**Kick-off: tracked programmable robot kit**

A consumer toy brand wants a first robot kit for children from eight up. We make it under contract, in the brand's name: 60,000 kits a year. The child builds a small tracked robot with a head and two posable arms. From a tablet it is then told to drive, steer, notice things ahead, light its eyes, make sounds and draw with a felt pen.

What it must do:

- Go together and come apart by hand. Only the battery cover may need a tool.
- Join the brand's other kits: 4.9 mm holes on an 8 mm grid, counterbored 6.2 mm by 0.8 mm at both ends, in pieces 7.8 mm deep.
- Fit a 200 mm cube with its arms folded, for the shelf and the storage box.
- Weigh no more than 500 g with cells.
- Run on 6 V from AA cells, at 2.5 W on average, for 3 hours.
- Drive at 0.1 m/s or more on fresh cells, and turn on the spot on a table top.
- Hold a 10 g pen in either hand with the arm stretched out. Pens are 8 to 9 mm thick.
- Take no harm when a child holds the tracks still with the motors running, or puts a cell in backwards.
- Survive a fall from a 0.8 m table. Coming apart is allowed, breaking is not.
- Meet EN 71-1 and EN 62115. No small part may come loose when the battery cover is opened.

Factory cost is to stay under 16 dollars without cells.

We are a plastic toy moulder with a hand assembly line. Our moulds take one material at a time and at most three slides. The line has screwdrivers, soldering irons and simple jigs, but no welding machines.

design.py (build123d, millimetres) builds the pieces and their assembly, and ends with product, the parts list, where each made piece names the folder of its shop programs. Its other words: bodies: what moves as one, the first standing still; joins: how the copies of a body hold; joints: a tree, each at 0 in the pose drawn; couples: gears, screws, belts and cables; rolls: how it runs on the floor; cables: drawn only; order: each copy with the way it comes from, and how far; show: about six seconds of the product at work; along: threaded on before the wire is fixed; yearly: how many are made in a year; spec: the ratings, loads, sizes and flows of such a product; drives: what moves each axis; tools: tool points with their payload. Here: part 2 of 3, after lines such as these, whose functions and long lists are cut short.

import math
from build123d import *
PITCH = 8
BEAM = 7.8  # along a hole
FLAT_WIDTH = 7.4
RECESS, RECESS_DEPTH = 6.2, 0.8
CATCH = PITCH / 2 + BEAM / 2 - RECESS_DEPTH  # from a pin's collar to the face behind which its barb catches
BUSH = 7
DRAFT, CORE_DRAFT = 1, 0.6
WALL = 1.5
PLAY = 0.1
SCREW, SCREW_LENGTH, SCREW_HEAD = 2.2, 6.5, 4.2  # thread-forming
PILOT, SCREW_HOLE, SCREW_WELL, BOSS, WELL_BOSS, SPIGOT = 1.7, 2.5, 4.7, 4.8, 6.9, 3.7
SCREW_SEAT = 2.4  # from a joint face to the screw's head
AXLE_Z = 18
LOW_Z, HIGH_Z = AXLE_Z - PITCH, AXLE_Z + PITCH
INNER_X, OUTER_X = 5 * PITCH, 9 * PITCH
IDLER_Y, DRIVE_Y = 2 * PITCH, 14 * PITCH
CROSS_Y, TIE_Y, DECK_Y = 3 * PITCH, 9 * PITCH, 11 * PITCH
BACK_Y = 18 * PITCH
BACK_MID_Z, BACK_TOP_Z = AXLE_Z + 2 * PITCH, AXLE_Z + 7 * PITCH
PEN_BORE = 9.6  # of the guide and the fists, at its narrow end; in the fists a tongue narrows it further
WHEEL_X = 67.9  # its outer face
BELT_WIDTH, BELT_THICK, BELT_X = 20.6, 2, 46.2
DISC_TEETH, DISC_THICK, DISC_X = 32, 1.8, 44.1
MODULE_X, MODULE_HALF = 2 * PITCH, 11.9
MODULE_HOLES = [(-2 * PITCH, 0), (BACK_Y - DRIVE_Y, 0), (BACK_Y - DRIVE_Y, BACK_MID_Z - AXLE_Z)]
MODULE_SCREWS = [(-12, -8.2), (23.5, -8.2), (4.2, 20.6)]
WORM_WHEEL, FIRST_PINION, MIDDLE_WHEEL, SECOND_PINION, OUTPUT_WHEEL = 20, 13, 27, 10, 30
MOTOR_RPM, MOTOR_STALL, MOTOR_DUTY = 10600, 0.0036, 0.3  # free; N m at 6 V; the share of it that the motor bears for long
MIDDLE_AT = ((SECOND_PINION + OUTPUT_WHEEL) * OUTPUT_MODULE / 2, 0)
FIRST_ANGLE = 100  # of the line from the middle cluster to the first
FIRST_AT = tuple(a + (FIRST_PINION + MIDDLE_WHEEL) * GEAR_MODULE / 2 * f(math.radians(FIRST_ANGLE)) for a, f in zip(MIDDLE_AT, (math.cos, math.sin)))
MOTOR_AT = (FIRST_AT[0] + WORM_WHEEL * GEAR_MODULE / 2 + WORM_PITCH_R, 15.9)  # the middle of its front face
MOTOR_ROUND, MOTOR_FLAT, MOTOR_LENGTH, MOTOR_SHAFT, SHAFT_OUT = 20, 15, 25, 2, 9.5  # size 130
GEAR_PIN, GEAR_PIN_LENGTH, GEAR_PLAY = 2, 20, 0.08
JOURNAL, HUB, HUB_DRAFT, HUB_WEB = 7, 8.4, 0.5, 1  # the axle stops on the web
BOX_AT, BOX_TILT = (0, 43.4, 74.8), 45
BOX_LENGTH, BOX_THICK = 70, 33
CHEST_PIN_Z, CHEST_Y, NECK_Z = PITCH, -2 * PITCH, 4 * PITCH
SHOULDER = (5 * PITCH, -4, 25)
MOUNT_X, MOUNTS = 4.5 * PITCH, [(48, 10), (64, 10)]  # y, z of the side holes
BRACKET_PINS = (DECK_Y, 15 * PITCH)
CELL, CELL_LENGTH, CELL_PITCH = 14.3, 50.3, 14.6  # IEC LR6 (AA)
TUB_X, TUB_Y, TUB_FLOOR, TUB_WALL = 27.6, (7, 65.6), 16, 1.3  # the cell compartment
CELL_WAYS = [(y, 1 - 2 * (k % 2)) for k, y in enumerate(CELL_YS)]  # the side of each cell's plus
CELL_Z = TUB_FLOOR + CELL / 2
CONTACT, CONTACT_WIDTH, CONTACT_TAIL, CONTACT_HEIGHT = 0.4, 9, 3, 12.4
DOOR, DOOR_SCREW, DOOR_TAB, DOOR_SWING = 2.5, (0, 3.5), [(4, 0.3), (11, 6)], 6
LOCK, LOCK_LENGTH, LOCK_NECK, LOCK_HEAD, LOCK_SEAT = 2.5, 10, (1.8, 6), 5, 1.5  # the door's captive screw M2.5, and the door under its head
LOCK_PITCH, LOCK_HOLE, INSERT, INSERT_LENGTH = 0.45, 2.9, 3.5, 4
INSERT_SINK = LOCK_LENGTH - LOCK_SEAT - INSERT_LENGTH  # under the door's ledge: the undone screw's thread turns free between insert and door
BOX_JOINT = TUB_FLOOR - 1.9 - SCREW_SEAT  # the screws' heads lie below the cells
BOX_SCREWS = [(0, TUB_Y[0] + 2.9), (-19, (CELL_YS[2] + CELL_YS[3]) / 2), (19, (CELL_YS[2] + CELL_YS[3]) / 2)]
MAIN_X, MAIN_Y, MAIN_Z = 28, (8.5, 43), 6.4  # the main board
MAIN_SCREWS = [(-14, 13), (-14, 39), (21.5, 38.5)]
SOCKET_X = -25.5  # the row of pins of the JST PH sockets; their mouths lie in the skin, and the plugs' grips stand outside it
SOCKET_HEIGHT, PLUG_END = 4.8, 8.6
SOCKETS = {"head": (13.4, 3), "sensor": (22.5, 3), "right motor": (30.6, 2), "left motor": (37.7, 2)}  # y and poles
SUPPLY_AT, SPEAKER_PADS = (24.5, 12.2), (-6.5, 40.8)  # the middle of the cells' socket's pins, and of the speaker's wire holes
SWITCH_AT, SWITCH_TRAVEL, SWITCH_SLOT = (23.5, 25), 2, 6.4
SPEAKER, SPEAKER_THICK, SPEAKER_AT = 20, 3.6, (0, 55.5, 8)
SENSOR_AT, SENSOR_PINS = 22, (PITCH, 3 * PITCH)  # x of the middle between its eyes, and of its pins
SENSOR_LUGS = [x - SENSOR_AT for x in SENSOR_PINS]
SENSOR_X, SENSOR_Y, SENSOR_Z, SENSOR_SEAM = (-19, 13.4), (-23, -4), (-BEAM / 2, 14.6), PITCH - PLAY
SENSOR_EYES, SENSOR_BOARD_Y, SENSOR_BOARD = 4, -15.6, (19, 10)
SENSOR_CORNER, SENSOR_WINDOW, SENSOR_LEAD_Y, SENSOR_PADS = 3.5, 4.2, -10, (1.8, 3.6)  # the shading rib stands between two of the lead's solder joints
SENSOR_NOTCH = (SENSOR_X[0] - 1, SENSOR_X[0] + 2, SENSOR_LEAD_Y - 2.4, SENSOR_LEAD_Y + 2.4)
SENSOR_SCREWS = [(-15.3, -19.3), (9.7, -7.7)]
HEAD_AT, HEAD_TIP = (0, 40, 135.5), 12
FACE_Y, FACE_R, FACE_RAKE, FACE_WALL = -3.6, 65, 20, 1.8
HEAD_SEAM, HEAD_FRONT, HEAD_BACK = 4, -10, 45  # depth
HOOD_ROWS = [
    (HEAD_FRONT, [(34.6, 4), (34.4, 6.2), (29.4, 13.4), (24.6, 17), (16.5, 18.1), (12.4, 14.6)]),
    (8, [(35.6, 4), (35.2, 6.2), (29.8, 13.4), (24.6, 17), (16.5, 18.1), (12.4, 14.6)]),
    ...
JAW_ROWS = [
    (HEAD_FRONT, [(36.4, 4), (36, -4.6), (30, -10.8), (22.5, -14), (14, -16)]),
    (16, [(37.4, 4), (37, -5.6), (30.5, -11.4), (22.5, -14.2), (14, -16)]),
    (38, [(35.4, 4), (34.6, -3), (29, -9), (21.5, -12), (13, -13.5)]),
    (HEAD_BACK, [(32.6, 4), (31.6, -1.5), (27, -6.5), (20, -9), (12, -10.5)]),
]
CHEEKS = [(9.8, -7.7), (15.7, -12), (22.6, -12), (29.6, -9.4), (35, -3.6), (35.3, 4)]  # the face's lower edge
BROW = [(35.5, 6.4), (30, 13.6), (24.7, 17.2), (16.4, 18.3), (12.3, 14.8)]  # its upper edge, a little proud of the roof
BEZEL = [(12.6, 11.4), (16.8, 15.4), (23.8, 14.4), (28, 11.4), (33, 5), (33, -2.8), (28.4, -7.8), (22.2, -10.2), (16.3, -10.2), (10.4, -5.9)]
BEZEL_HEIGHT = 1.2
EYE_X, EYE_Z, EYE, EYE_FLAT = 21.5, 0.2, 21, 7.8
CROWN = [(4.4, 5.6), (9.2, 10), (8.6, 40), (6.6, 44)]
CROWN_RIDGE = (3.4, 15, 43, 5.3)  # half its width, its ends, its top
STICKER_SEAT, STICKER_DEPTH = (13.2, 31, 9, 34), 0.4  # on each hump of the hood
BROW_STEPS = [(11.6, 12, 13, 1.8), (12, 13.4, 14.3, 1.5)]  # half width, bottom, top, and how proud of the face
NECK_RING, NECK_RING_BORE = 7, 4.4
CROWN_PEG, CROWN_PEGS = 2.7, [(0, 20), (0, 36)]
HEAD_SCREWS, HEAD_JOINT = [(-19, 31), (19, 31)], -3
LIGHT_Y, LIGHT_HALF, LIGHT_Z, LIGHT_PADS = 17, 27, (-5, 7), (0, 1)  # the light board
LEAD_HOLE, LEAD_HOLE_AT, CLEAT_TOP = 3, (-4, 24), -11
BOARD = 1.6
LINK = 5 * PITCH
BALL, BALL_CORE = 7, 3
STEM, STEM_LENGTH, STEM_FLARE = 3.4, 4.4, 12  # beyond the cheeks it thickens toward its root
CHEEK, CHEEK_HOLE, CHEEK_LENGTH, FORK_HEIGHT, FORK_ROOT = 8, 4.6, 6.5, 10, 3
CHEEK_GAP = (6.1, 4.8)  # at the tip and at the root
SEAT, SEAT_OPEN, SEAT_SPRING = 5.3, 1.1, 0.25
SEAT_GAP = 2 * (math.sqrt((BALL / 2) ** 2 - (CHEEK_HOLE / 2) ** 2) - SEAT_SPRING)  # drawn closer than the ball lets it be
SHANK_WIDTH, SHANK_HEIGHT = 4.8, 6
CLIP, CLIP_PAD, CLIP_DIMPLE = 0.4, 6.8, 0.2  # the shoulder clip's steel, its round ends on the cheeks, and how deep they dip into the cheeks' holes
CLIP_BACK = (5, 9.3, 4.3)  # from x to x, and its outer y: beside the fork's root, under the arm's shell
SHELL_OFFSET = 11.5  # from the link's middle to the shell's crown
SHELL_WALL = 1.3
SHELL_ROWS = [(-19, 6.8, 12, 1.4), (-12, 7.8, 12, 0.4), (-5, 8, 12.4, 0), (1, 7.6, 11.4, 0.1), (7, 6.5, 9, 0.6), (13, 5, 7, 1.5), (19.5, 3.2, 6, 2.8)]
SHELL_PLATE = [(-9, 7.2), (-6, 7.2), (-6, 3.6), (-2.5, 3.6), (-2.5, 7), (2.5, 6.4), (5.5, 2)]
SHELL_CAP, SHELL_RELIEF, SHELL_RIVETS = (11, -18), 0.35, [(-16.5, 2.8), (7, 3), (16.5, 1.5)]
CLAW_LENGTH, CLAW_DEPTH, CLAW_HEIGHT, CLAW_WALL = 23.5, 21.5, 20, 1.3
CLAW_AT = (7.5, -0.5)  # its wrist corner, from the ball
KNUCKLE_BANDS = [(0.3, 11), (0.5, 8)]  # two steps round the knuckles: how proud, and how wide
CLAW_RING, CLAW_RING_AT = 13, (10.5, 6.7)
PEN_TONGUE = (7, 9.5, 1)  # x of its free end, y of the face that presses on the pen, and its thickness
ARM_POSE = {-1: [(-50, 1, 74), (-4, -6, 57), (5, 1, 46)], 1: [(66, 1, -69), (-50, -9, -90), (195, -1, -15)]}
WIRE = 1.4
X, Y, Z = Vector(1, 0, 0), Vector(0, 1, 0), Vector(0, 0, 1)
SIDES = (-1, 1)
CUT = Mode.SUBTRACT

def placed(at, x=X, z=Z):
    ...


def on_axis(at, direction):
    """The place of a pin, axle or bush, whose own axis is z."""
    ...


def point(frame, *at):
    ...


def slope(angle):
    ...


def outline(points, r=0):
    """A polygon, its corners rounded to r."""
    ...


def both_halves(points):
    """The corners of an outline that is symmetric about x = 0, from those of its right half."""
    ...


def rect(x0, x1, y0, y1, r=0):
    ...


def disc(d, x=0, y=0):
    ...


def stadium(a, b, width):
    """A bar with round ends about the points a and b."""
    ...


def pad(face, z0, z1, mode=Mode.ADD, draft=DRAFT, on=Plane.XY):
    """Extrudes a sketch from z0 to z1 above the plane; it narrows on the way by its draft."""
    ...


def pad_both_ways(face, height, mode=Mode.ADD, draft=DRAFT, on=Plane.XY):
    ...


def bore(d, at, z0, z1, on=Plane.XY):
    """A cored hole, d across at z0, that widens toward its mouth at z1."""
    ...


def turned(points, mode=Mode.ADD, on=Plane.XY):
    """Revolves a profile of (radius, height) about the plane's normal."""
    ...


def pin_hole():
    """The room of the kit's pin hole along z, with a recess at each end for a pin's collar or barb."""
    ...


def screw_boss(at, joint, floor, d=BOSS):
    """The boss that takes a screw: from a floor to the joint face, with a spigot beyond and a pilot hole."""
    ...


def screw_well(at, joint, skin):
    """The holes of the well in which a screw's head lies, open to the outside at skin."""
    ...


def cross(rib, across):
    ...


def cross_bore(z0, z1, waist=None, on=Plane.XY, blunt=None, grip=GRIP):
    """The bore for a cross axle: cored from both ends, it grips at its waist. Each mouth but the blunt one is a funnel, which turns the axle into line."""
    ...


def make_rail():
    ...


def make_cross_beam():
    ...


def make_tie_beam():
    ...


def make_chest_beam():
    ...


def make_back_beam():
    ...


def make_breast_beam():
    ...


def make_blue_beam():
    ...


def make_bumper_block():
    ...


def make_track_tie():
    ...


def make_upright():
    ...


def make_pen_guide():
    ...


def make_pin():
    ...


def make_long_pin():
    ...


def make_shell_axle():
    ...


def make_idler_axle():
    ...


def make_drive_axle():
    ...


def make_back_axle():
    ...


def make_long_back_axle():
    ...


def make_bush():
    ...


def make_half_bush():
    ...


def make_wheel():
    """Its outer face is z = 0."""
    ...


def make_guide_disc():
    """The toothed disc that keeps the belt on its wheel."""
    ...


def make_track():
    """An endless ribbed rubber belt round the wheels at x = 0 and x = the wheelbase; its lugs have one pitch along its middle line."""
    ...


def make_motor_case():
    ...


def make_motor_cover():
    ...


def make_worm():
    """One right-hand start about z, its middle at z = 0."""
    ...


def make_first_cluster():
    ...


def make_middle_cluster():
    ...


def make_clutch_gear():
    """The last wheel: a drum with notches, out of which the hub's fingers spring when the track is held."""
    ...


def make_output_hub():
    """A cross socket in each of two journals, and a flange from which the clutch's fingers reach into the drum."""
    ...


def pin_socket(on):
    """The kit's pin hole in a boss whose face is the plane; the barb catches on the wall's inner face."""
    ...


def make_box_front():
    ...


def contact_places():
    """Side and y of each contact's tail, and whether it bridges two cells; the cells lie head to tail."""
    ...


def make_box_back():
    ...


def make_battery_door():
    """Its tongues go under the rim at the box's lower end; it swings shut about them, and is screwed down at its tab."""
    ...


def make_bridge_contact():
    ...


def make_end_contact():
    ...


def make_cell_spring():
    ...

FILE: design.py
def main_board_outline():
    (y0, y1), notch = MAIN_Y, BOX_SCREWS[0][1] + 3.6
    return both_halves([(3.6, notch), (3.6, y0), (MAIN_X, y0), (MAIN_X, y1)])


def make_main_board():
    with BuildPart() as board:
        pad(outline(main_board_outline(), 1), 0, BOARD, draft=0)
        for at in MAIN_SCREWS:
            pad(disc(SCREW_HOLE, *at), 0, BOARD, CUT, 0)
        for side in SIDES:  # for the legs of the switch's frame
            pad(disc(1.5, SWITCH_AT[0], SWITCH_AT[1] + side * 4.1), 0, BOARD, CUT, 0)
    return board.part


def make_torso_bracket():
    """Drawn in the robot's y and z: a foot on the inner rail, and a leg along the box's side."""
    upper, lower = [Vector(at.Y, at.Z) for at in (point(BOX, 0, y, z) for y, z in MOUNTS)]
    step, sole = (lower - upper) / 2, HIGH_Z - BEAM / 2
    top = sole + CATCH - PLAY
    with BuildPart() as bracket:
        pad_both_ways(rect(BRACKET_PINS[0] - BEAM / 2, BRACKET_PINS[1] + BEAM / 2, sole, top), BEAM)
        pad_both_ways(stadium(upper, lower + step * 1.75, FLAT_WIDTH + PLAY), BEAM)
        with Locations([upper + step * k for k in range(3)]):
            add(pin_hole(), mode=CUT)
        for y in BRACKET_PINS:
            pin_socket(Plane((y, sole, 0), z_dir=-Y))
        for side in SIDES:
            pad(rect(BRACKET_PINS[0] + 4.4, BRACKET_PINS[1] - 4.4, sole + 1.4, top - 1.4, 1), side * BEAM / 2, side * 0.9, CUT)
            pad(stadium(lower + step * 0.85, lower + step * 1.4, 4.6), side * BEAM / 2, side * 0.9, CUT)
    return bracket.part


# ---- Infrared sensor


def sensor_half(skin):
    """A tub from the seam to skin, with half of each window and a slot for each end of the board."""
    way, (y0, y1) = (1 if skin > SENSOR_SEAM else -1), SENSOR_Y
    floor, half = skin - way * WALL, SENSOR_BOARD[0] / 2
    pad(rect(*SENSOR_X, y0, y1, SENSOR_CORNER), SENSOR_SEAM, skin)
    pad(rect(SENSOR_X[0] + WALL, SENSOR_X[1] - WALL, y0 + WALL, y1 - WALL, SENSOR_CORNER - WALL), SENSOR_SEAM, floor, CUT)
    for side in SIDES:
        pad(rect(side * (half - 1.2), side * (half + 3), SENSOR_BOARD_Y - 1.4, SENSOR_BOARD_Y + BOARD + 1.4), SENSOR_SEAM, floor + way * PLAY, draft=-CORE_DRAFT)
        pad(rect(side * (half - 3), side * (half + PLAY), SENSOR_BOARD_Y - PLAY, SENSOR_BOARD_Y + BOARD + PLAY), SENSOR_SEAM + way * (SENSOR_BOARD[1] / 2 + PLAY), SENSOR_SEAM, CUT, -CORE_DRAFT)
        pad(disc(SENSOR_WINDOW, side * SENSOR_EYES, SENSOR_SEAM), -y0 - 2, -y0 + 1, CUT, 0, Plane.XZ)
    pad(rect(-0.6, 0.6, y0 + 1, SENSOR_BOARD_Y - 0.2), SENSOR_SEAM, floor + way * PLAY, draft=-CORE_DRAFT)  # shades the receiver, right up to the board


def make_sensor_base():
    with BuildPart() as base:
        sensor_half(SENSOR_Z[0])
        for at in SENSOR_SCREWS:
            screw_boss(at, SENSOR_SEAM, SENSOR_Z[0] + 1)
        for x in SENSOR_LUGS:
            pad(stadium((x, 0), (x, -0.8), BEAM + 1), SENSOR_SEAM, SENSOR_Z[0])
            pad(rect(x - 3, x + 3, SENSOR_Y[1] - 1, -2), SENSOR_SEAM, SENSOR_Z[0])
            bore(RECESS, (x, 0), BEAM / 2 - RECESS_DEPTH, SENSOR_SEAM)
        with Locations([(x, 0) for x in SENSOR_LUGS]):
            add(pin_hole(), mode=CUT)
    return base.part


def make_sensor_lid():
    with BuildPart() as lid:
        sensor_half(SENSOR_Z[1])
        for at in SENSOR_SCREWS:
            pad(disc(WELL_BOSS, *at), SENSOR_SEAM, SENSOR_Z[1] - 1, draft=-CORE_DRAFT)
            screw_well(at, SENSOR_SEAM, SENSOR_Z[1])
        pad(rect(*SENSOR_NOTCH), SENSOR_SEAM, SENSOR_SEAM + WIRE - PLAY, CUT, 3)  # it pinches the lead
    return lid.part


def make_sensor_board():
    with BuildPart() as board:
        pad(rect(-SENSOR_BOARD[0] / 2, SENSOR_BOARD[0] / 2, -SENSOR_BOARD[1] / 2, SENSOR_BOARD[1] / 2, 0.5), 0, BOARD, draft=0)
    return board.part


# ---- Head


def face_front(depth=0):
    """All that lies in front of the face, which is curved in plan and raked; depth moves it back."""
    raked = Plane((0, FACE_Y + depth, 0), x_dir=X, z_dir=(0, slope(FACE_RAKE), 1))
    with BuildPart() as air:
        pad(rect(-60, 60, -60, 40), -70, 70, draft=0, on=raked)
        pad(disc(2 * FACE_R, 0, FACE_R), -70, 70, CUT, 0, raked)
    return air.part


def face_y(x, z):
    return FACE_Y + z * slope(FACE_RAKE) + (FACE_R - math.sqrt(FACE_R**2 - x**2)) / math.cos(math.radians(FACE_RAKE))


def head_loft(rows, wall=0, past=0):
    """Hood or jaw as a faceted solid along y; with a wall, the room inside, which runs past the seam."""
    sections = []
    for y, corners in rows:
        up = 1 if corners[-1][1] > HEAD_SEAM else -1
        section = outline(both_halves([(corners[0][0], HEAD_SEAM - up * (wall + past))] + corners[1:])[::up])
        if wall:
            section = Face(section.outer_wire().offset_2d(-wall, kind=Kind.INTERSECTION))
        sections.append(Plane.XZ.offset(wall * (y == HEAD_BACK) - y) * section)
    with BuildPart() as body:
        loft(sections, ruled=True)
        lean = slope(2) * 30 * up  # the back wall's draft
        back = [(HEAD_BACK - wall + lean / 10 * up, HEAD_SEAM - 3 * up), (HEAD_BACK - wall - lean * up, HEAD_SEAM + 30 * up), (60, HEAD_SEAM + 30 * up), (60, HEAD_SEAM - 3 * up)]
        pad(outline(back), -50, 50, CUT, 0, Plane.YZ)
    return body.part


def face_layer(shape, front, back):
    """A sketch, seen from the front, as a layer that follows the face between two depths."""
    with BuildPart() as layer:
        pad(shape, 20, -20, draft=0, on=Plane.XZ)
        add(face_front(front), mode=CUT)
        add(face_front(back), mode=Mode.INTERSECT)
    return layer.part


def eye_outline(side, d):
    """Round, with a flat below."""
    with BuildSketch() as eye:
        add(disc(d, side * EYE_X, EYE_Z))
        add(rect(-50, 50, -30, EYE_Z - EYE_FLAT - (d - EYE) / 2), mode=CUT)
    return eye.face()


def make_head_shell():
    edge = outline(both_halves([*CHEEKS, *BROW]))
    with BuildPart() as room:
        add(head_loft(HOOD_ROWS, WALL + PLAY, 1))
        add(face_front(FACE_WALL - 0.3), mode=CUT)
    with BuildPart() as seats:
        x0, x1, y0, y1 = STICKER_SEAT
        for side in SIDES:
            pad(rect(side * x0, side * x1, y0, y1), HEAD_SEAM, 22, draft=-2)
        with Locations((0, 0, -STICKER_DEPTH)):
            add(head_loft(HOOD_ROWS), mode=CUT)
    with BuildPart() as shell:
        add(head_loft(HOOD_ROWS))
        add(seats.part, mode=CUT)
        add(face_front(FACE_WALL / 2), mode=CUT)
        add(room.part, mode=CUT)
        add(face_layer(edge, -BEZEL_HEIGHT, FACE_WALL))
        add(face_layer(outline(both_halves(BEZEL)), -2 * BEZEL_HEIGHT, 0), mode=CUT)  # leaves a raised rim round the face
        add(face_layer(outline(both_halves([(10.6, 9.4), (12.2, 11.8)])), -0.6, 0.5))  # brow
        for half, low, high, proud in BROW_STEPS:
            add(face_layer(rect(-half, half, low, high), -proud, 0.5))
        add(face_layer(outline(both_halves([(5.6, -1.2), (10, 8.4)])), -1, 0.7), mode=CUT)  # nose
        add(face_layer(outline(both_halves([(7.4, 5), (8.1, 6.6)])), 0.2, 1))
        for side in SIDES:
            pad(eye_outline(side, EYE), 20, -12, CUT, 0, Plane.XZ)
        with BuildPart():  # a channel for each end of the light board
            for side in SIDES:
                pad(rect(side * (LIGHT_HALF - 1.6), side * (LIGHT_HALF + 1.4), LIGHT_Y - 1.4, LIGHT_Y + BOARD + 1.4), LIGHT_Z[0] + 2, 18, draft=-CORE_DRAFT)
                pad(rect(side * (LIGHT_HALF - 3), side * (LIGHT_HALF + PLAY), LIGHT_Y - PLAY, LIGHT_Y + BOARD + PLAY), LIGHT_Z[1] + PLAY, LIGHT_Z[0], CUT, -CORE_DRAFT)
            add(head_loft(HOOD_ROWS, WALL / 2, 8), mode=Mode.INTERSECT)
        for at in HEAD_SCREWS:
            screw_boss(at, HEAD_JOINT, 17)
            bore(PILOT, at, HEAD_JOINT + 12, HEAD_JOINT)
        for at in CROWN_PEGS:
            pad(disc(CROWN_PEG + PLAY, *at), 12, 16, CUT, 0)
    return shell.part


def neck_pivot():
    """Where the neck pin lies, in the head's own frame."""
    return point(HEAD.inverse() * BOX, 0, CHEST_Y, NECK_Z)


def make_jaw():
    """The head's blue underside with the chin and the neck lug."""
    pivot, floor = neck_pivot(), JAW_ROWS[0][1][-1][1]
    with BuildPart() as chin:
        pad(disc(2 * FACE_R, 0, FACE_R + FACE_Y - 2.6), floor, CHEEKS[0][1] - 0.15, draft=3)
        pad(disc(2 * FACE_R, 0, FACE_R + FACE_Y - 0.4), floor, 0, CUT, -1)
        notch = [(CHEEKS[0][0] - 0.2, CHEEKS[0][1] - 0.15), (CHEEKS[1][0] - 0.1, CHEEKS[1][1] - 0.15), (CHEEKS[2][0], CHEEKS[2][1] - 0.15), (22.4, -13.9), (14, floor + PLAY)]
        pad(outline(both_halves(notch)), 20, -20, Mode.INTERSECT, 0, Plane.XZ)
    with BuildPart() as jaw:
        add(head_loft(JAW_ROWS))
        add(head_loft(JAW_ROWS, WALL + PLAY, 1), mode=CUT)
        add(face_front(FACE_WALL + 0.15), mode=CUT)
        with BuildPart(mode=CUT):
            pad(rect(-50, 50, -30, 20), floor - 1, 0, draft=0)
            pad(disc(2 * FACE_R, 0, FACE_R + FACE_Y - 2), floor - 1, 0, CUT, 0)
        add(chin.part)
        # the lug's shoulders lie on the ends of the chest beams and keep the head from nodding
        corners = ((-BEAM / 2, PITCH / 2), (BEAM / 2, PITCH / 2), (BEAM / 2, PITCH / 2 + WALL), (-BEAM / 2, PITCH / 2 + WALL))
        shoulder = [(at.Y, at.Z) for at in (point(HEAD.inverse() * BOX, 0, CHEST_Y + y, NECK_Z + z) for y, z in corners)]
        lug = [(pivot.Y - BEAM / 2, pivot.Z), *shoulder[1:3], (pivot.Y + 7.2, floor + 1), (pivot.Y - 5, floor + 1)]
        pad(outline(lug), -BEAM / 2, BEAM / 2, draft=0, on=Plane.YZ)
        pad_both_ways(outline(shoulder), 2 * PITCH + BEAM - 2, draft=CORE_DRAFT, on=Plane.YZ)
        pad(disc(BEAM, pivot.Y, pivot.Z), -BEAM / 2, BEAM / 2, draft=0, on=Plane.YZ)
        ring = Plane.XZ.shift_origin((0, 0, pivot.Z)).offset(-pivot.Y)
        pad(disc(NECK_RING), 0, 4.8, on=ring)
        bore(NECK_RING_BORE, (0, 0), 3.5, 5, ring)
        pad(rect(-2.3, 2.3, pivot.Y - 2.5, pivot.Y + 5), floor + 2, pivot.Z + 4.6, CUT)
        with Locations(placed(pivot, Y, X)):
            add(pin_hole(), mode=CUT)
        for side in SIDES:
            pad(rect(side * 9.4, side * 10.6, LIGHT_Y - 2, LIGHT_Y + BOARD + 2), LIGHT_Z[0] - PLAY, floor + 1.2, draft=-CORE_DRAFT)
        for at in HEAD_SCREWS:
            pad(disc(WELL_BOSS, *at), HEAD_JOINT, -12.4, draft=-CORE_DRAFT)
            screw_well(at, HEAD_JOINT, floor)
        # a cleat: the lead's cores are threaded through the hole and pushed into the slot, which pinches them
        slot = LEAD_HOLE_AT, (WIRE + PLAY, LEAD_HOLE_AT[1])
        pad(stadium(*slot, WIRE + 2 * WALL), floor + 2, CLEAT_TOP)
        pad(disc(LEAD_HOLE + 2 * WALL, *LEAD_HOLE_AT), floor + 2, CLEAT_TOP)
        for end in (floor, CLEAT_TOP):
            pad(stadium(*slot, WIRE - PLAY), floor + 1.6, end, CUT, -CORE_DRAFT)
            bore(LEAD_HOLE, LEAD_HOLE_AT, floor + 1.6, end)
    return jaw.part


def eye_dome(side, depth=0):
    """All that lies behind a lens's front, which is turned about the face's normal: a rim, a dished ring and a boss."""
    splay = math.asin(EYE_X / FACE_R)
    rake = math.radians(FACE_RAKE)
    normal = Vector(side * math.sin(splay), -math.cos(splay) * math.cos(rake), math.cos(splay) * math.sin(rake))
    on = Plane((side * EYE_X, face_y(EYE_X, EYE_Z) + depth, EYE_Z), z_dir=normal)
    rings = [(0, 1.9), (2, 1.7), (2.6, 1.2), (3.2, 1.6), (4, 0.9), (7.2, 0.5), (8, 1.1), (9.4, 1.2), (11, 0.3), (16, -1.2)]
    with BuildPart() as dome:
        turned([*(rings if not depth else [(0, 1.2), (7, 0.5), (16, 0)]), (16, -14), (0, -14)], on=on)
    return dome.part


def eye_lens(side):
    with BuildPart() as room:
        add(eye_dome(side, WALL))
        pad(eye_outline(side, EYE - 2.8), -14, 14, Mode.INTERSECT, CORE_DRAFT, Plane.XZ)
    with BuildPart() as lens:
        add(eye_dome(side))
        pad(eye_outline(side, EYE), -14, 14, Mode.INTERSECT, CORE_DRAFT, Plane.XZ)
        add(face_front(FACE_WALL + 1.2), mode=Mode.INTERSECT)
        add(face_layer(eye_outline(side, EYE + 1.6), FACE_WALL, FACE_WALL + 1.2))
        add(room.part, mode=CUT)
    return lens.part


def make_left_eye_lens():
    return eye_lens(1)


def make_right_eye_lens():
    with BuildPart() as lens:
        add(mirror(eye_lens(1), about=Plane.YZ, mode=Mode.PRIVATE))
    return lens.part


def make_crown():
    """Its foot is z = 0, on the hood's roof."""
    foot = both_halves(CROWN)
    top = both_halves([(3, 10), (4.6, 12), (4.4, 41), (3.6, 43)])
    shoulder = both_halves([(x - 0.3, y + (0.5 if y < 20 else -0.2)) for x, y in CROWN])
    with BuildPart() as crown:
        loft([Pos(0, 0, z) * outline(points) for z, points in ((0, foot), (2.8, shoulder), (4.6, top))], ruled=True)
        pad(outline(both_halves([(2.6, 7), (3.8, 8.5), (3.8, 12)])), 2, 4.9, draft=12)  # the lamp on its brow
        half, start, end, height = CROWN_RIDGE
        pad(rect(-half, half, start, end), 3.8, height, draft=12)
        room = [(0, [(3.8, 7.2), (7.8, 10.8), (7.2, 39.6), (5.8, 42.6)]), (1.8, [(3.7, 7.5), (7.6, 11), (7, 39.5), (5.7, 42.5)]), (3.3, [(2.6, 10.6), (4, 12.4), (3.8, 40.4), (3.2, 42)])]
        loft([Pos(0, 0, z) * outline(both_halves(points)) for z, points in room], ruled=True, mode=CUT)
        for at in CROWN_PEGS:
            pad(disc(CROWN_PEG, *at), -2.2, 3.5, draft=0)
        chamfer(crown.edges().group_by(Axis.Z)[0], 0.3)
    return crown.part


def make_light_board():
    with BuildPart() as board:
        pad(rect(-LIGHT_HALF, LIGHT_HALF, *LIGHT_Z, 1), 0, BOARD, draft=0)
    return board.part


# ---- Arms


def ball_stud(root, on=Plane.XY):
    """A ball about the plane's origin, cored along the plane's normal, on a stem that runs along the plane's x to root."""
    along, length = Plane(on.origin, x_dir=on.y_dir, z_dir=on.x_dir * root), abs(root)
    with BuildPart() as stud:
        with Locations(on.location):
            Sphere(BALL / 2, rotation=(0, 0, 90))
        turned([(0, 0), (STEM / 2, 0), (STEM / 2, STEM_LENGTH), (STEM / 2 + (length - STEM_LENGTH) * slope(STEM_FLARE), length), (0, length)], on=along)
        for side in SIDES:
            bore(BALL_CORE, (0, 0), side * 0.7, side * BALL, on)
    return stud.part


def fork():
    """Two cheeks about the origin, open toward -x; the ball snaps in between their seats."""
    tip, root, seat = CHEEK_GAP[0] / 2, CHEEK_GAP[1] / 2, SEAT_GAP / 2
    rise = tip + PLAY - seat
    with BuildSketch() as plan:
        Circle(CHEEK / 2)
        Polygon(*[(x, side * y) for side in SIDES for x, y in [(0, CHEEK / 2), (CHEEK_LENGTH + FORK_ROOT, SHANK_WIDTH / 2 + 0.6)][::side]], align=None)
    with BuildSketch() as gap:
        Polygon(*[(x, side * z) for side in SIDES for x, z in [(-CHEEK, tip), (SEAT / 2, tip), (CHEEK_LENGTH, root)][::side]], align=None)
        fillet(gap.vertices().group_by(Axis.X)[-1], 0.8)
    with BuildPart() as ring:
        turned([(0, seat), (SEAT / 2, seat), (SEAT / 2 + rise, seat + rise), (0, seat + rise)])
        pad(outline([(-SEAT_OPEN, seat), (-SEAT_OPEN - 2 * rise, seat + rise), (-CHEEK, seat + rise), (-CHEEK, seat)]), -CHEEK, CHEEK, CUT, 0, Plane.XZ)
    with BuildPart() as part:
        pad_both_ways(plan.face(), FORK_HEIGHT)
        pad_both_ways(gap.face(), CHEEK + 2, CUT, -CORE_DRAFT, Plane.XZ)
        add([ring.part, Rot(180, 0, 0) * ring.part])
        for side in SIDES:
            bore(CHEEK_HOLE, (0, 0), side * (seat - PLAY), side * FORK_HEIGHT)
    return part.part


def link_shank(end):
    """A ribbed bar from the first fork to end, with the barrel that carries a shell's axle along y."""
    start, middle = CHEEK_LENGTH + 1, LINK / 2
    across = Plane.XZ.shift_origin((middle, 0, 0))
    pad_both_ways(rect(start, end, -SHANK_WIDTH / 2, SHANK_WIDTH / 2), SHANK_HEIGHT)
    for x0, x1 in ((start + 2.4, middle - BEAM / 2 - 0.4), (middle + BEAM / 2 + 0.4, end - 2.4)):
        for side in SIDES:
            pad(rect(x0, x1, -1.1, 1.1), side * SHANK_HEIGHT / 2, side * 0.8, CUT)
    pad(disc(FLAT_WIDTH), -BEAM / 2, BEAM / 2, draft=0, on=across)
    cross_bore(-BEAM / 2, BEAM / 2, on=across)


def make_upper_arm():
    """The shoulder's fork at the origin, the elbow's ball at x = LINK."""
    with BuildPart() as arm:
        add(fork())
        link_shank(LINK - CHEEK_LENGTH)
        add(ball_stud(-CHEEK_LENGTH - 1, Plane((LINK, 0, 0))))
    return arm.part


def make_shoulder_clip():
    """Drawn as fitted: it presses the shoulder's cheeks onto the ball, with its back on the side of the arm's shell, here +y."""
    half, (x0, x1, back) = FORK_HEIGHT / 2, CLIP_BACK
    with BuildSketch() as leg:
        Circle(CLIP_PAD / 2)
        Polygon((0, -3.2), (x1, -2.4), (x1, back), (x0, back), (x0, 3), (0, 3.2), align=None)
    with BuildPart() as clip:
        pad(leg.face(), -half - CLIP, half + CLIP, draft=0)
        pad(rect(-CHEEK, back, -half - CLIP, half + CLIP, 2 * CLIP), -CHEEK, 2 * CHEEK, Mode.INTERSECT, 0, Plane.YZ)
        pad(rect(-CHEEK, back - CLIP, -half, half, CLIP), -CHEEK, 2 * CHEEK, CUT, 0, Plane.YZ)
        for side in SIDES:
            pad(disc(CHEEK_HOLE - 2 * PLAY), side * half, side * (half - CLIP_DIMPLE))
    return clip.part


def make_forearm():
    """A fork at each end."""
    with BuildPart() as arm:
        add(fork())
        with Locations(Pos(LINK, 0) * Rot(0, 0, 180)):
            add(fork())
        link_shank(LINK - CHEEK_LENGTH - 1)
    return arm.part


def shell_body(wall=0, grown=0):
    """The arm shell's outer body, crown down at z = 0; with a wall, the room inside it."""
    sections = []
    for x, half, _, fall in SHELL_ROWS:
        half, low, high = half - wall + grown, fall + wall - grown, SHELL_OFFSET + 3 + wall
        bend = half * 0.62
        flare = (high - low - bend) * slope(3)
        with BuildLine(Plane.YZ.offset(x)) as rim:
            Line((-half, high), (flare - half, low + bend))
            Bezier((flare - half, low + bend), (flare - half, low + 0.15 * bend), (-0.55 * half, low), (0, low))
            Bezier((0, low), (0.55 * half, low), (half - flare, low + 0.15 * bend), (half - flare, low + bend))
            Line((half - flare, low + bend), (half, high))
            Line((half, high), (-half, high))
        sections.append(Face(rim.wire()))
    with BuildPart() as body:
        loft(sections)
    return body.part


def shell_edge():
    """Seen from the side: all that lies beyond the shell's rim, and beyond its slanted wide end."""
    first, last = SHELL_ROWS[0], SHELL_ROWS[-1]
    with BuildSketch() as beyond:
        with BuildLine():
            Spline([(first[0] + 4, first[2]), *[(x, depth) for x, _, depth, _ in SHELL_ROWS[2:-1]], (last[0] + 1, last[2])])
            Polyline((last[0] + 1, last[2]), (last[0] + 1, 20), (first[0] - 1, 20), (first[0] - 1, 2.5), (first[0] + 4, first[2]))
        make_face()
    return beyond.face()


def make_arm_shell():
    with BuildPart() as fields:
        pad(outline([*SHELL_PLATE, *[(x, -y) for x, y in reversed(SHELL_PLATE)]]), 4, -1, draft=3)
        pad(disc(SHELL_CAP[0], SHELL_CAP[1]), 4, -1, draft=3)
    with BuildPart() as panels:
        add(shell_body(grown=SHELL_RELIEF))
        add(fields.part, mode=Mode.INTERSECT)
    with BuildPart() as rivets:
        for x, y in SHELL_RIVETS:
            for side in SIDES:
                pad(disc(1, x, side * y), 4, -1, draft=-DRAFT)
        add(shell_body(SHELL_RELIEF), mode=CUT)
    with BuildPart() as shell:
        add(shell_body())
        add(panels.part)
        add(rivets.part, mode=CUT)
        add(shell_body(SHELL_WALL), mode=CUT)
        pad(shell_edge(), -12, 12, CUT, 0, Plane.XZ)
        pad(disc(BUSH), 1.1, SHELL_OFFSET - PITCH / 2)
        cross_bore(-1, SHELL_OFFSET - PITCH / 2, waist=SHELL_WALL / 2, blunt=-1)
    return shell.part


def make_claw():
    """A fist round a pen, with the wrist's ball at the origin and the pen along z."""
    length, depth, w, half = CLAW_LENGTH, CLAW_DEPTH, CLAW_WALL, CLAW_HEIGHT / 2
    corner = Plane((*CLAW_AT, 0))
    # thumb with its hook, wrist wall, back of the hand, knuckles and fingers: one wall, open between thumb and fingers
    path = [(10, depth - 5), (10.5, depth - 2), (9, depth - w / 2), (2.5, depth - w / 2), (w / 2, 7), (1.5, w / 2), (length - w / 2, w / 2), (length - w / 2, depth - w / 2), (13, depth - w / 2)]

    def wall(thick):
        with BuildSketch() as sketch:
            with BuildLine():
                Polyline(path)
                offset(amount=thick / 2, kind=Kind.INTERSECTION)
            make_face()
        return sketch.face()

    with BuildPart() as claw:
        pad(wall(w + 0.2), 0, half + 1, draft=CORE_DRAFT, on=corner)
        pad(wall(w + 0.2), 0, -half, draft=CORE_DRAFT, on=corner)
        pad(outline([(2, half + 1), (depth + 1, 5.5), (depth + 1, half + 2), (2, half + 2)]), -2, length + 2, CUT, 0, Plane.YZ.shift_origin((0, CLAW_AT[1], 0)).offset(CLAW_AT[0]))
        for proud, width in KNUCKLE_BANDS:
            pad_both_ways(rect(2, length + proud, -proud, 0.5), width, on=corner)
            pad_both_ways(rect(length - 0.5, length + proud, -proud, depth), width, on=corner)
        pad(disc(CLAW_RING, *CLAW_RING_AT), 0, 2 - half, on=corner)
        pad(disc(PEN_BORE, *CLAW_RING_AT), 0, 2 - half, CUT, -CORE_DRAFT, corner)
        # the ring is open on one side, where a tongue from the fingers presses on the pen
        end, face, thick = PEN_TONGUE
        pad(rect(3, 18, face - 0.8, 14), 0, 1 - half, CUT, -CORE_DRAFT, corner)
        pad(rect(end, length - w / 2, face, face + thick), 0, 2 - half, draft=CORE_DRAFT, on=corner)
        pad_both_ways(rect(-1.2, 2, -2, 3), 5.2, on=corner)
        add(ball_stud(CLAW_AT[0]))
    return claw.part


# ---- Bought parts


def make_screw():
    with BuildPart() as screw:
        turned([(0, -SCREW_LENGTH), (0.2, -SCREW_LENGTH), (SCREW / 2, 1.76 - SCREW_LENGTH), (SCREW / 2, 0), (SCREW_HEAD / 2, 0), (SCREW_HEAD / 2, 1.06), (1.4, 1.83), (0, 1.83)])
        pad(cross(0.5, 2.2), 0.9, 2, CUT, 0)
    return screw.part


def make_door_screw():
    """A pan head on a neck, with the thread at its end."""
    neck, waist = LOCK_NECK
    with BuildPart() as screw:
        turned([(0, -LOCK_LENGTH), (0.95, -LOCK_LENGTH), (LOCK / 2, 0.3 - LOCK_LENGTH), (LOCK / 2, -waist), (neck / 2, -waist), (neck / 2, 0), (LOCK_HEAD / 2, 0), (LOCK_HEAD / 2, 0.9), (1.45, 2.1), (0, 2.1)])
        pad(cross(0.6, 2.6), 1, 2.2, CUT, 0)
    return screw.part


def make_door_insert():
    with BuildPart() as insert:
        pad(disc(INSERT), 0, -INSERT_LENGTH, draft=0)
        pad(disc(LOCK), 0, -INSERT_LENGTH, CUT, 0)
    return insert.part


def make_gear_pin():
    with BuildPart() as pin:
        pad(disc(GEAR_PIN), 0, GEAR_PIN_LENGTH, draft=0)
        chamfer(pin.edges().filter_by(GeomType.CIRCLE), 0.2)
    return pin.part


def make_motor():
    """The can of a 130 motor, its front face at z = 0 and its flats toward x."""
    with BuildPart() as can:
        pad(disc(MOTOR_ROUND), -MOTOR_LENGTH, 0, draft=0)
        pad(rect(-MOTOR_FLAT / 2, MOTOR_FLAT / 2, -11, 11), -MOTOR_LENGTH, 0, Mode.INTERSECT, 0)
        pad(disc(6), 0, 1.6, draft=0)
        pad(disc(10), -MOTOR_LENGTH - 2, -MOTOR_LENGTH, draft=0)
        for side in SIDES:  # solder tags
            pad(rect(5.4, 6.8, side * 3.4, side * 3.8), -MOTOR_LENGTH - 1.6, -MOTOR_LENGTH, draft=0)
        pad(disc(MOTOR_SHAFT + 0.05), -MOTOR_LENGTH, 2, CUT, 0)
    return can.part


def make_motor_rotor():
    with BuildPart() as shaft:
        pad(disc(MOTOR_SHAFT), PLAY - MOTOR_LENGTH, SHAFT_OUT, draft=0)
    return shaft.part


def make_cell():
    r = CELL / 2
    with BuildPart() as cell:
        turned([(0, 0), (r - 0.4, 0), (r, 0.5), (r, 48.6), (r - 0.4, 49.1), (2.55, 49.1), (2.55, CELL_LENGTH), (0, CELL_LENGTH)])
    return cell.part


def make_speaker():
    with BuildPart() as speaker:
        turned([(0, 0.6), (8.6, 0.3), (8.8, 0), (SPEAKER / 2, 0), (SPEAKER / 2, 2), (6, 2.4), (6, SPEAKER_THICK), (0, SPEAKER_THICK)])
    return speaker.part


def socket(poles):
    """JST PH, side entry: it stands on z = 0 with its pins on x = 0, and opens toward -x."""
    with BuildPart() as part:
        pad(rect(-6.2, 1.4, -poles - 0.95, poles + 0.95), 0, SOCKET_HEIGHT, draft=0)
        pad(rect(-7, -0.4, -poles - 0.45, poles + 0.45), 0.6, 4.2, CUT, 0)
        pad(rect(-7, -2, -0.6, 0.6), 4, 5, CUT, 0)  # keyway
    return part.part


def plug(poles):
    with BuildPart() as part:
        pad(rect(-6.3, -0.4, -poles - 0.47, poles + 0.47), 0.6, 4.2, draft=0)  # tight in its socket
        pad(rect(-PLUG_END, -6.3, -poles - 0.9, poles + 0.9), 0.3, 4.6, draft=0)
        pad(rect(-6.3, -2.2, -0.5, 0.5), 4.2, 4.7, draft=0)  # key
    return part.part


def make_motor_socket():
    return socket(2)


def make_signal_socket():
    return socket(3)


def make_motor_plug():
    return plug(2)


def make_signal_plug():
    return plug(3)


def make_power_switch():
    """A slide switch that stands on z = 0, its lever toward +x."""
    with BuildPart() as switch:
        pad(rect(-2.2, 2.2, -4.3, 4.3), 0, 4.6, draft=0)
        pad(rect(-1, 2.2, -1 - SWITCH_TRAVEL / 2, 1 + SWITCH_TRAVEL / 2), 1.4, 3.6, CUT, 0)
    return switch.part


def make_switch_lever():
    with BuildPart() as lever:
        pad(rect(-1, 10, -1, 1), 1.5, 3.5, draft=0)
    return lever.part


def led(d, height):
    with BuildPart() as lamp:
        pad(disc(d + 0.8), 0, 1, draft=0)
        pad(disc(d), 1, height - d / 2, draft=0)
        with Locations((0, 0, height - d / 2)):
            Sphere(d / 2, arc_size1=0, align=(Align.CENTER, Align.CENTER, Align.MIN))
    return lamp.part


def make_eye_led():
    return led(5, 8.6)


def make_infrared_led():
    return led(3, 5.2)


# ---- Where everything stands. Of two copies the first is the robot's right one, at -x

NAMES = {-1: "right", 1: "left"}
BOX = Pos(*BOX_AT) * Rot(-BOX_TILT, 0, 0)
HEAD = Pos(*HEAD_AT) * Rot(HEAD_TIP, 0, 0)
SENSOR = Pos(SENSOR_AT, TIE_Y, HIGH_Z + PITCH)
DOOR_LEDGE = BOX * Pos(*DOOR_SCREW, BOX_THICK - DOOR)
MODULES = [placed((s * MODULE_X, DRIVE_Y, AXLE_Z), Y, X) for s in SIDES]
MOTORS = [m * placed((*MOTOR_AT, 0), X, -Y) for m in MODULES]
MAIN = BOX * Pos(0, 0, MAIN_Z)
LIGHT = HEAD * placed((0, LIGHT_Y + BOARD, 0), X, -Y)
SENSOR_FACE = SENSOR * placed((0, SENSOR_BOARD_Y + BOARD, SENSOR_SEAM), X, -Y)
SWITCH = MAIN * Pos(*SWITCH_AT, BOARD)
PORTS = {name: MAIN * Pos(SOCKET_X, y, BOARD) for name, (y, _) in SOCKETS.items()} | {"cells": MAIN * Pos(*SUPPLY_AT, BOARD)}
WHEEL_YS = (IDLER_Y, DRIVE_Y)

# The gears' teeth are turned into mesh
MIDDLE_TURN = 180 / SECOND_PINION
FIRST_TURN = FIRST_ANGLE + 180 - (0.5 - (FIRST_ANGLE - MIDDLE_TURN) * MIDDLE_WHEEL / 360) * 360 / FIRST_PINION
WORM_TURN = 180 + FIRST_TURN * WORM_WHEEL


def arm_frames(side):
    """Upper arm, forearm and claw."""
    shoulder, elbow, (roll, tilt, fold) = ARM_POSE[side]
    upper = Pos((BOX * Pos(side * SHOULDER[0], *SHOULDER[1:])).position) * Rot(0, 0, 90 - 90 * side) * Rot(*shoulder)
    fore = upper * Pos(LINK, 0) * Rot(*elbow)
    return upper, fore, fore * Pos(LINK, 0) * Rot(0, 0, fold) * Rot(0, tilt, 0) * Rot(roll, 0, 0)


ARMS = [arm_frames(s) for s in SIDES]
# A shell lies on the outer side of each link; the left forearm wears its own with the wide end at the wrist
SHELLS = [link * placed((LINK / 2, s * SHELL_OFFSET, 0), -X if (s, k) == (1, 1) else X, -s * Y) for s, arm in zip(SIDES, ARMS) for k, link in enumerate(arm[:2])]


def nth(name, side, pair=0):
    return f"{name}-{2 * pair + (1 if side < 0 else 2)}"


# Each pin: its collar's place, and the pieces that snap onto it
LOW_JOINT, HIGH_JOINT = AXLE_Z - PITCH / 2, AXLE_Z + PITCH / 2

PINS = {
    "Black pin": [
        *[(Pos(s * 4 * PITCH, 0, LOW_JOINT), [nth("Bumper block", s), nth("Bumper block", s, 1)]) for s in SIDES],
        *[(Pos(-x, TIE_Y, LOW_JOINT), ["Cross beam-2", "Tie beam-1"]) for x in SENSOR_PINS],
        *[(Pos(s * 3 * PITCH, DECK_Y, LOW_JOINT), ["Cross beam-3", "Tie beam-2"]) for s in SIDES],
        *[(Pos(s * INNER_X, BRACKET_PINS[1], HIGH_JOINT), [nth("Rail", s), nth("Torso bracket", s)]) for s in SIDES],
        *[(BOX * on_axis((s * MOUNT_X, *at), X), ["Box front-1", nth("Torso bracket", s)]) for at in MOUNTS for s in SIDES],
        *[(on_axis((s * 3.5 * PITCH, BACK_Y, BACK_TOP_Z - 2 * PITCH), X), [nth("Upright", s), nth("Back beam", s)]) for s in SIDES],
        (BOX * on_axis((0, CHEST_Y + PITCH / 2, CHEST_PIN_Z), Y), ["Chest spacer-1", "Breast beam-1"]),
    ],
    "Blue pin": [(Pos(s * 3 * PITCH, 0, LOW_JOINT), [nth("Bumper block", s), nth("Bumper block", s, 1)]) for s in SIDES],
    "Red pin": [
        *[(Pos(s * 2 * PITCH, 0, HIGH_JOINT), [nth("Bumper block", s, 1), "Pen guide-1"]) for s in SIDES],
        *[(Pos(s * OUTER_X, TIE_Y, HIGH_JOINT), [nth("Rail", s, 1), nth("Track tie", s)]) for s in SIDES],
        *[(on_axis((s * 3 * PITCH, BACK_Y + PITCH / 2, BACK_TOP_Z - PITCH), Y), [nth("Back beam", s), "Back tie-1"]) for s in SIDES],
    ],
    "White pin": [(Pos(s * INNER_X, PITCH, HIGH_JOINT), [nth("Rail", s), nth("Blue beam", s)]) for s in SIDES],
    "Long black pin": [
        *[(Pos(s * INNER_X, 0, LOW_JOINT), [nth("Bumper block", s), nth("Blue beam", s)]) for s in SIDES],
        *[(placed((s * 3.5 * PITCH, DRIVE_Y + MODULE_HOLES[0][0], AXLE_Z), Z, s * X), [nth("Rail", s), "Motor case-1" if s < 0 else "Motor cover-2"]) for s in SIDES],
        (BOX * on_axis((-PITCH / 2, CHEST_Y, NECK_Z), X), ["Chest beam-1", "Jaw-1", "Chest beam-2"]),
        *[(Pos(s * INNER_X, DECK_Y, LOW_JOINT), ["Cross beam-3", nth("Rail", s), nth("Torso bracket", s)]) for s in SIDES],
        *[(Pos(x, TIE_Y, HIGH_JOINT), ["Tie beam-1", "Sensor spacer-1", "Sensor base-1"]) for x in SENSOR_PINS],
    ],
    "Long white pin": [(Pos(s * INNER_X, CROSS_Y, LOW_JOINT), ["Cross beam-1", nth("Rail", s), nth("Blue beam", s)]) for s in SIDES],
    "Long red pin": [(Pos(s * INNER_X, TIE_Y, LOW_JOINT), ["Cross beam-2", nth("Rail", s), nth("Track tie", s)]) for s in SIDES],
    "Long blue pin": [(BOX * on_axis((s * PITCH, -PITCH / 2, CHEST_PIN_Z), -Y), ["Box front-1", "Chest spacer-1", nth("Chest beam", s)]) for s in SIDES],
}

# Each bush: x, y, z, and the axle that it grips
BUSHES = {
    "Bush": [
        *[(s * 4 * PITCH, DRIVE_Y, AXLE_Z, nth("Drive axle", s)) for s in SIDES],
        (0, BACK_Y, AXLE_Z, "Back axle-1"),
        (-2 * PITCH, BACK_Y, BACK_TOP_Z, "Back axle-2"),
        *[(k * PITCH, BACK_Y, BACK_MID_Z, "Long back axle-1") for k in (0, -6, 6, -7)],
    ],
    "Half bush": [
        *[(s * (OUTER_X + 0.75 * PITCH), y, AXLE_Z, nth(axle, s)) for y, axle in zip(WHEEL_YS, ("Idler axle", "Drive axle")) for s in SIDES],
        *[(s * 5.75 * PITCH, BACK_Y, AXLE_Z, "Back axle-1") for s in SIDES],
        *[(s * 4.75 * PITCH, BACK_Y, BACK_TOP_Z, "Back axle-2") for s in SIDES],
    ],
}

SCREWS = [
    *[m * Pos(*at, SCREW_SEAT) for m in MODULES for at in MODULE_SCREWS],
    *[MAIN * Pos(*at, BOARD) for at in MAIN_SCREWS],
    *[BOX * Pos(*at, BOX_JOINT + SCREW_SEAT) for at in BOX_SCREWS],
    *[HEAD * placed((*at, HEAD_JOINT - SCREW_SEAT), X, -Z) for at in HEAD_SCREWS],
    *[SENSOR * Pos(*at, SENSOR_SEAM + SCREW_SEAT) for at in SENSOR_SCREWS],
]
CONTACTS = {kind: [BOX * placed((s * TUB_X - CONTACT * (s > 0), y, TUB_FLOOR), Y, X) for s, y, bridge in contact_places() if bridge == kind] for kind in (True, False)}

if __name__ == "__main__":
    rail, cross_beam, tie_beam, chest_beam, back_beam = make_rail(), make_cross_beam(), make_tie_beam(), make_chest_beam(), make_back_beam()
    blue_beam, block, track_tie, upright, bracket = make_blue_beam(), make_bumper_block(), make_track_tie(), make_upright(), make_torso_bracket()
    pin, long_pin, full_bush, half_bush, screw = make_pin(), make_long_pin(), make_bush(), make_half_bush(), make_screw()
    idler_axle, drive_axle, back_axle, shell_axle = make_idler_axle(), make_drive_axle(), make_back_axle(), make_shell_axle()
    wheel, guide_disc, track = make_wheel(), make_guide_disc(), make_track()
    case, cover, motor, rotor, worm, gear_pin = make_motor_case(), make_motor_cover(), make_motor(), make_motor_rotor(), make_worm(), make_gear_pin()
    first, middle, clutch_gear, hub = make_first_cluster(), make_middle_cluster(), make_clutch_gear(), make_output_hub()
    cell, spring, bridge_contact, end_contact = make_cell(), make_cell_spring(), make_bridge_contact(), make_end_contact()
    motor_socket, motor_plug, signal_socket, signal_plug = make_motor_socket(), make_motor_plug(), make_signal_socket(), make_signal_plug()
    eye_led, infrared_led = make_eye_led(), make_infrared_led()
    upper_arm, forearm, claw, shell = make_upper_arm(), make_forearm(), make_claw(), make_arm_shell()
    shoulder_clip = make_shoulder_clip()
    motor_ports, signal_ports = [PORTS["right motor"], PORTS["left motor"]], [PORTS["head"], PORTS["sensor"]]
    assembly = Compound(children=[
        *[placed((s * INNER_X, PITCH, AXLE_Z), Y) * rail for s in SIDES],  # Rail
        *[placed((s * OUTER_X, IDLER_Y, AXLE_Z), Y, X) * rail for s in SIDES],  # Rail
        *[Pos(-INNER_X, y, LOW_Z) * cross_beam for y in (CROSS_Y, TIE_Y, DECK_Y)],  # Cross beam
        *[placed((PITCH - INNER_X, y, AXLE_Z), X, Y) * tie_beam for y in (TIE_Y, DECK_Y)],  # Tie beam
        *[placed((s * INNER_X, 0, HIGH_Z), Y) * blue_beam for s in SIDES],  # Blue beam
        *[placed((s * x, 0, z), -s * X) * block for x, z in ((INNER_X, LOW_Z), (INNER_X - PITCH, AXLE_Z)) for s in SIDES],  # Bumper block
        Pos(0, 0, HIGH_Z) * make_pen_guide(),  # Pen guide-1
        *[placed((s * INNER_X, TIE_Y, HIGH_Z), s * X) * track_tie for s in SIDES],  # Track tie
        *[placed((s * INNER_X, 0, 0), Y, X) * bracket for s in SIDES],  # Torso bracket
        *[placed((s * 4 * PITCH, BACK_Y, AXLE_Z), Z, X) * upright for s in SIDES],  # Upright
        *[placed((s * 3 * PITCH, BACK_Y, BACK_TOP_Z), -Z, X) * back_beam for s in SIDES],  # Back beam
        *[placed((s * INNER_X, BACK_Y, AXLE_Z), Z, X) * back_beam for s in SIDES],  # Link beam
        placed((-3 * PITCH, BACK_Y + PITCH, BACK_TOP_Z - PITCH), X, Y) * blue_beam,  # Back tie-1
        *[on_axis((-6.5 * PITCH, BACK_Y, z), X) * back_axle for z in (AXLE_Z, BACK_TOP_Z)],  # Back axle
        on_axis((-7.5 * PITCH, BACK_Y, BACK_MID_Z), X) * make_long_back_axle(),  # Long back axle-1
        *[on_axis((s * 4.25 * PITCH, IDLER_Y, AXLE_Z), s * X) * idler_axle for s in SIDES],  # Idler axle
        *[on_axis((s * (MODULE_X + HUB_WEB / 2 - PLAY), DRIVE_Y, AXLE_Z), s * X) * drive_axle for s in SIDES],  # Drive axle
        *[on_axis((s * WHEEL_X, y, AXLE_Z), -s * X) * wheel for y in WHEEL_YS for s in SIDES],  # Wheel
        *[on_axis((s * DISC_X, y, AXLE_Z), s * X) * guide_disc for y in WHEEL_YS for s in SIDES],  # Guide disc
        *[on_axis((s * BELT_X - BELT_WIDTH * (s < 0), IDLER_Y, AXLE_Z), X) * track for s in SIDES],  # Track
        *[on_axis(at[:3], X) * full_bush for at in BUSHES["Bush"]],  # Bush
        *[on_axis(at[:3], X) * half_bush for at in BUSHES["Half bush"]],  # Half bush
        *[at * pin for at, _ in PINS["Black pin"]],  # Black pin
        *[at * pin for at, _ in PINS["Blue pin"]],  # Blue pin
        *[at * pin for at, _ in PINS["Red pin"]],  # Red pin
        *[at * pin for at, _ in PINS["White pin"]],  # White pin
        *[at * long_pin for at, _ in PINS["Long black pin"]],  # Long black pin
        *[at * long_pin for at, _ in PINS["Long white pin"]],  # Long white pin
        *[at * long_pin for at, _ in PINS["Long red pin"]],  # Long red pin
        *[at * long_pin for at, _ in PINS["Long blue pin"]],  # Long blue pin
        *[m * case for m in MODULES],  # Motor case
        *[m * cover for m in MODULES],  # Motor cover
        *[m * motor for m in MOTORS],  # Motor
        *[m * rotor for m in MOTORS],  # Motor rotor
        *[m * Pos(0, 0, MOTOR_AT[1] - FIRST_AT[1]) * Rot(0, 0, WORM_TURN) * worm for m in MOTORS],  # Worm
        *[m * Pos(*at, -GEAR_PIN_LENGTH / 2) * gear_pin for at in (FIRST_AT, MIDDLE_AT) for m in MODULES],  # Gear pin
        *[m * Pos(*FIRST_AT) * Rot(0, 0, FIRST_TURN) * first for m in MODULES],  # First gear cluster
        *[m * Pos(*MIDDLE_AT) * Rot(0, 0, MIDDLE_TURN) * middle for m in MODULES],  # Middle gear cluster
        *[m * clutch_gear for m in MODULES],  # Clutch gear
        *[m * hub for m in MODULES],  # Output hub
        BOX * make_box_front(),  # Box front-1
        BOX * make_box_back(),  # Box back-1
        BOX * make_battery_door(),  # Battery door-1
        DOOR_LEDGE * Pos(0, 0, -INSERT_SINK) * make_door_insert(),  # Door insert-1
        DOOR_LEDGE * Pos(0, 0, LOCK_SEAT) * make_door_screw(),  # Door screw-1
        MAIN * make_main_board(),  # Main board-1
        PORTS["cells"] * motor_socket,  # Supply socket-1
        PORTS["cells"] * motor_plug,  # Supply plug-1
        *[at * motor_socket for at in motor_ports],  # Motor socket
        *[at * motor_plug for at in motor_ports],  # Motor plug
        *[at * signal_socket for at in signal_ports],  # Signal socket
        *[at * signal_plug for at in signal_ports],  # Signal plug
        SWITCH * make_power_switch(),  # Power switch-1
        SWITCH * Pos(0, -SWITCH_TRAVEL / 2) * make_switch_lever(),  # Switch lever-1
        BOX * Pos(*SPEAKER_AT) * make_speaker(),  # Speaker-1
        *[at * bridge_contact for at in CONTACTS[True]],  # Bridge contact
        *[at * end_contact for at in CONTACTS[False]],  # End contact
        *[BOX * on_axis((s * (CONTACT - TUB_X), y, CELL_Z), s * X) * spring for y, s in CELL_WAYS],  # Cell spring
        *[BOX * on_axis((s * (TUB_X - CONTACT - CELL_LENGTH), y, CELL_Z), s * X) * cell for y, s in CELL_WAYS],  # Cell
        BOX * placed((-PITCH, -PITCH, CHEST_PIN_Z), X, Y) * block,  # Chest spacer-1
        *[BOX * placed((s * PITCH, CHEST_Y, 0), Z, X) * chest_beam for s in SIDES],  # Chest beam
        BOX * placed((0, CHEST_Y, 0), Z, Y) * make_breast_beam(),  # Breast beam-1
        HEAD * make_head_shell(),  # Head shell-1
        HEAD * make_jaw(),  # Jaw-1
        HEAD * make_right_eye_lens(),  # Right eye lens-1
        HEAD * make_left_eye_lens(),  # Left eye lens-1
        HEAD * Pos(0, 0, HOOD_ROWS[0][1][-1][1]) * make_crown(),  # Crown-1
        LIGHT * make_light_board(),  # Light board-1
        *[LIGHT * Pos(s * EYE_X, EYE_Z, BOARD) * eye_led for s in SIDES],  # Eye LED
        Pos(SENSOR_PINS[0], TIE_Y, HIGH_Z) * block,  # Sensor spacer-1
        SENSOR * make_sensor_base(),  # Sensor base-1
        SENSOR * make_sensor_lid(),  # Sensor lid-1
        SENSOR_FACE * make_sensor_board(),  # Sensor board-1
        SENSOR_FACE * Pos(-SENSOR_EYES, 0, BOARD) * infrared_led,  # Infrared emitter-1
        SENSOR_FACE * Pos(SENSOR_EYES, 0, BOARD) * infrared_led,  # Infrared receiver-1
        *[at * screw for at in SCREWS],  # Screw
        *[arm[0] * upper_arm for arm in ARMS],  # Upper arm
        *[arm[0] * Rot(90 - 90 * s, 0, 0) * shoulder_clip for s, arm in zip(SIDES, ARMS)],  # Shoulder clip
        *[arm[1] * forearm for arm in ARMS],  # Forearm
        *[arm[2] * claw for arm in ARMS],  # Claw
        *[at * shell for at in SHELLS],  # Arm shell
        *[at * shell_axle for at in SHELLS],  # Shell axle
    ])


def copies(name, *numbers):
    return [f"{name}-{n}" for n in numbers]


def made(folder, finish, material="ABS"):
    return {"folder": folder, "material": material, "finish": finish}


def put(names, direction=None, travel=30):
    return {"put": names} if direction is None else {"put": names, "from": direction, "travel": travel}


BLACK, WHITE, BLUE, RED, LIME = "#1b1b1d plastic", "#f2f2f2 plastic", "#2f7fd8 plastic", "#d8401e plastic", "#c3d51e plastic"
GREY, PALE, TINTED, RED_WIRE = "#4a4c4e plastic", "#bcc4c6 plastic", "#1560c8 plastic", "#c01f2a plastic"
POM = "acetal (POM)"
MOTOR_NAME = f"brushed DC motor, size 130, 6 V 0.8 A stalled, {MOTOR_RPM} rpm, with 100 nF suppressor"
SWITCH_NAME = "slide switch SK12D07, side lever 8 mm, 1 pole 50 V 0.5 A"

pieces = {
    **{name: made(name.lower().replace(" ", "_"), BLACK) for name in ("Rail", "Cross beam", "Tie beam", "Chest beam", "Back beam", "Torso bracket", "Motor case", "Motor cover", "Sensor base", "Sensor lid")},
    **{name: made(name.lower().replace(" ", "_"), WHITE) for name in ("Bumper block", "Track tie", "Box front", "Box back", "Battery door", "Head shell")},
    **{name: made(name.lower().replace(" ", "_"), PALE) for name in ("Upright", "Wheel", "Guide disc")},
    **{name: made(name.lower().replace(" ", "_"), TINTED, "PC") for name in ("Jaw", "Right eye lens", "Left eye lens", "Crown")},
    **{name: made(name.lower().replace(" ", "_"), BLACK, POM) for name in ("Idler axle", "Drive axle", "Back axle", "Long back axle", "Shell axle")},
    **{f"{colour} pin": made("pin", finish, POM) for colour, finish in (("Black", BLACK), ("Blue", BLUE), ("Red", RED), ("White", WHITE))},
    **{f"Long {colour} pin": made("long_pin", finish, POM) for colour, finish in (("black", BLACK), ("blue", BLUE), ("red", RED), ("white", WHITE))},
    "Blue beam": made("blue_beam", BLUE),
    "Back tie": made("blue_beam", WHITE),
    "Link beam": made("back_beam", PALE),
    "Chest spacer": made("bumper_block", WHITE),
    "Sensor spacer": made("bumper_block", BLACK),
    "Breast beam": made("breast_beam", "#dfe2e2 plastic"),
    "Pen guide": made("pen_guide", GREY),
    "Bush": made("bush", LIME, POM),
    "Half bush": made("half_bush", LIME, POM),
    "Track": made("track", "black rubber", "TPE"),
    "Worm": made("worm", WHITE, POM),
    "First gear cluster": made("first_cluster", "#e0702a plastic", "PA6"),
    "Middle gear cluster": made("middle_cluster", WHITE, POM),
    "Clutch gear": made("clutch_gear", "#2a3f9c plastic", "PA6"),
    "Output hub": made("output_hub", WHITE, POM),
    "Upper arm": made("upper_arm", GREY, POM) | {"flexible": True},  # only its cheeks spring, on the ball that they clamp
    "Forearm": made("forearm", GREY, POM) | {"flexible": True},  # likewise
    "Shoulder clip": made("shoulder_clip", "nickel", "spring steel"),
    "Claw": made("claw", GREY),
    "Arm shell": made("arm_shell", BLUE),
    "Bridge contact": made("bridge_contact", "nickel", "spring steel"),
    "End contact": made("end_contact", "nickel", "spring steel"),
    "Cell spring": made("cell_spring", "nickel", "spring steel"),
    **{name: made(name.lower().replace(" ", "_"), "green", "FR4") for name in ("Main board", "Light board", "Sensor board")},
    "Screw": {"bought": "TAPPING 2.2x6.5"},
    "Door screw": {"bought": "captive pan head screw M2.5x10, cross recess, with a neck of 1.8", "finish": "zinc steel", "material": "steel", "grams": 0.4,
                   "threads": [{"male": True, "d": LOCK, "pitch": LOCK_PITCH, "from": [0, 0, -LOCK_NECK[1]], "to": [0, 0, -LOCK_LENGTH]}]},
    "Door insert": {"bought": "INSERT M2.5x4"},
    "Gear pin": {"bought": "ISO2338 2x20"},
    "Cell": {"bought": "CELL AA", "grams": 23},
    "Motor": {"bought": MOTOR_NAME, "finish": "zinc steel", "material": "steel", "grams": 17},
    "Motor rotor": {"bought": MOTOR_NAME, "finish": "steel", "material": "steel"},
    "Speaker": {"bought": "speaker 20 mm, 32 ohm 0.5 W", "finish": "zinc steel", "material": "steel", "grams": 2.5},
    "Power switch": {"bought": SWITCH_NAME, "finish": "zinc steel", "material": "steel", "grams": 0.4},
    "Switch lever": {"bought": SWITCH_NAME, "finish": BLACK, "material": POM, "grams": 0.1},
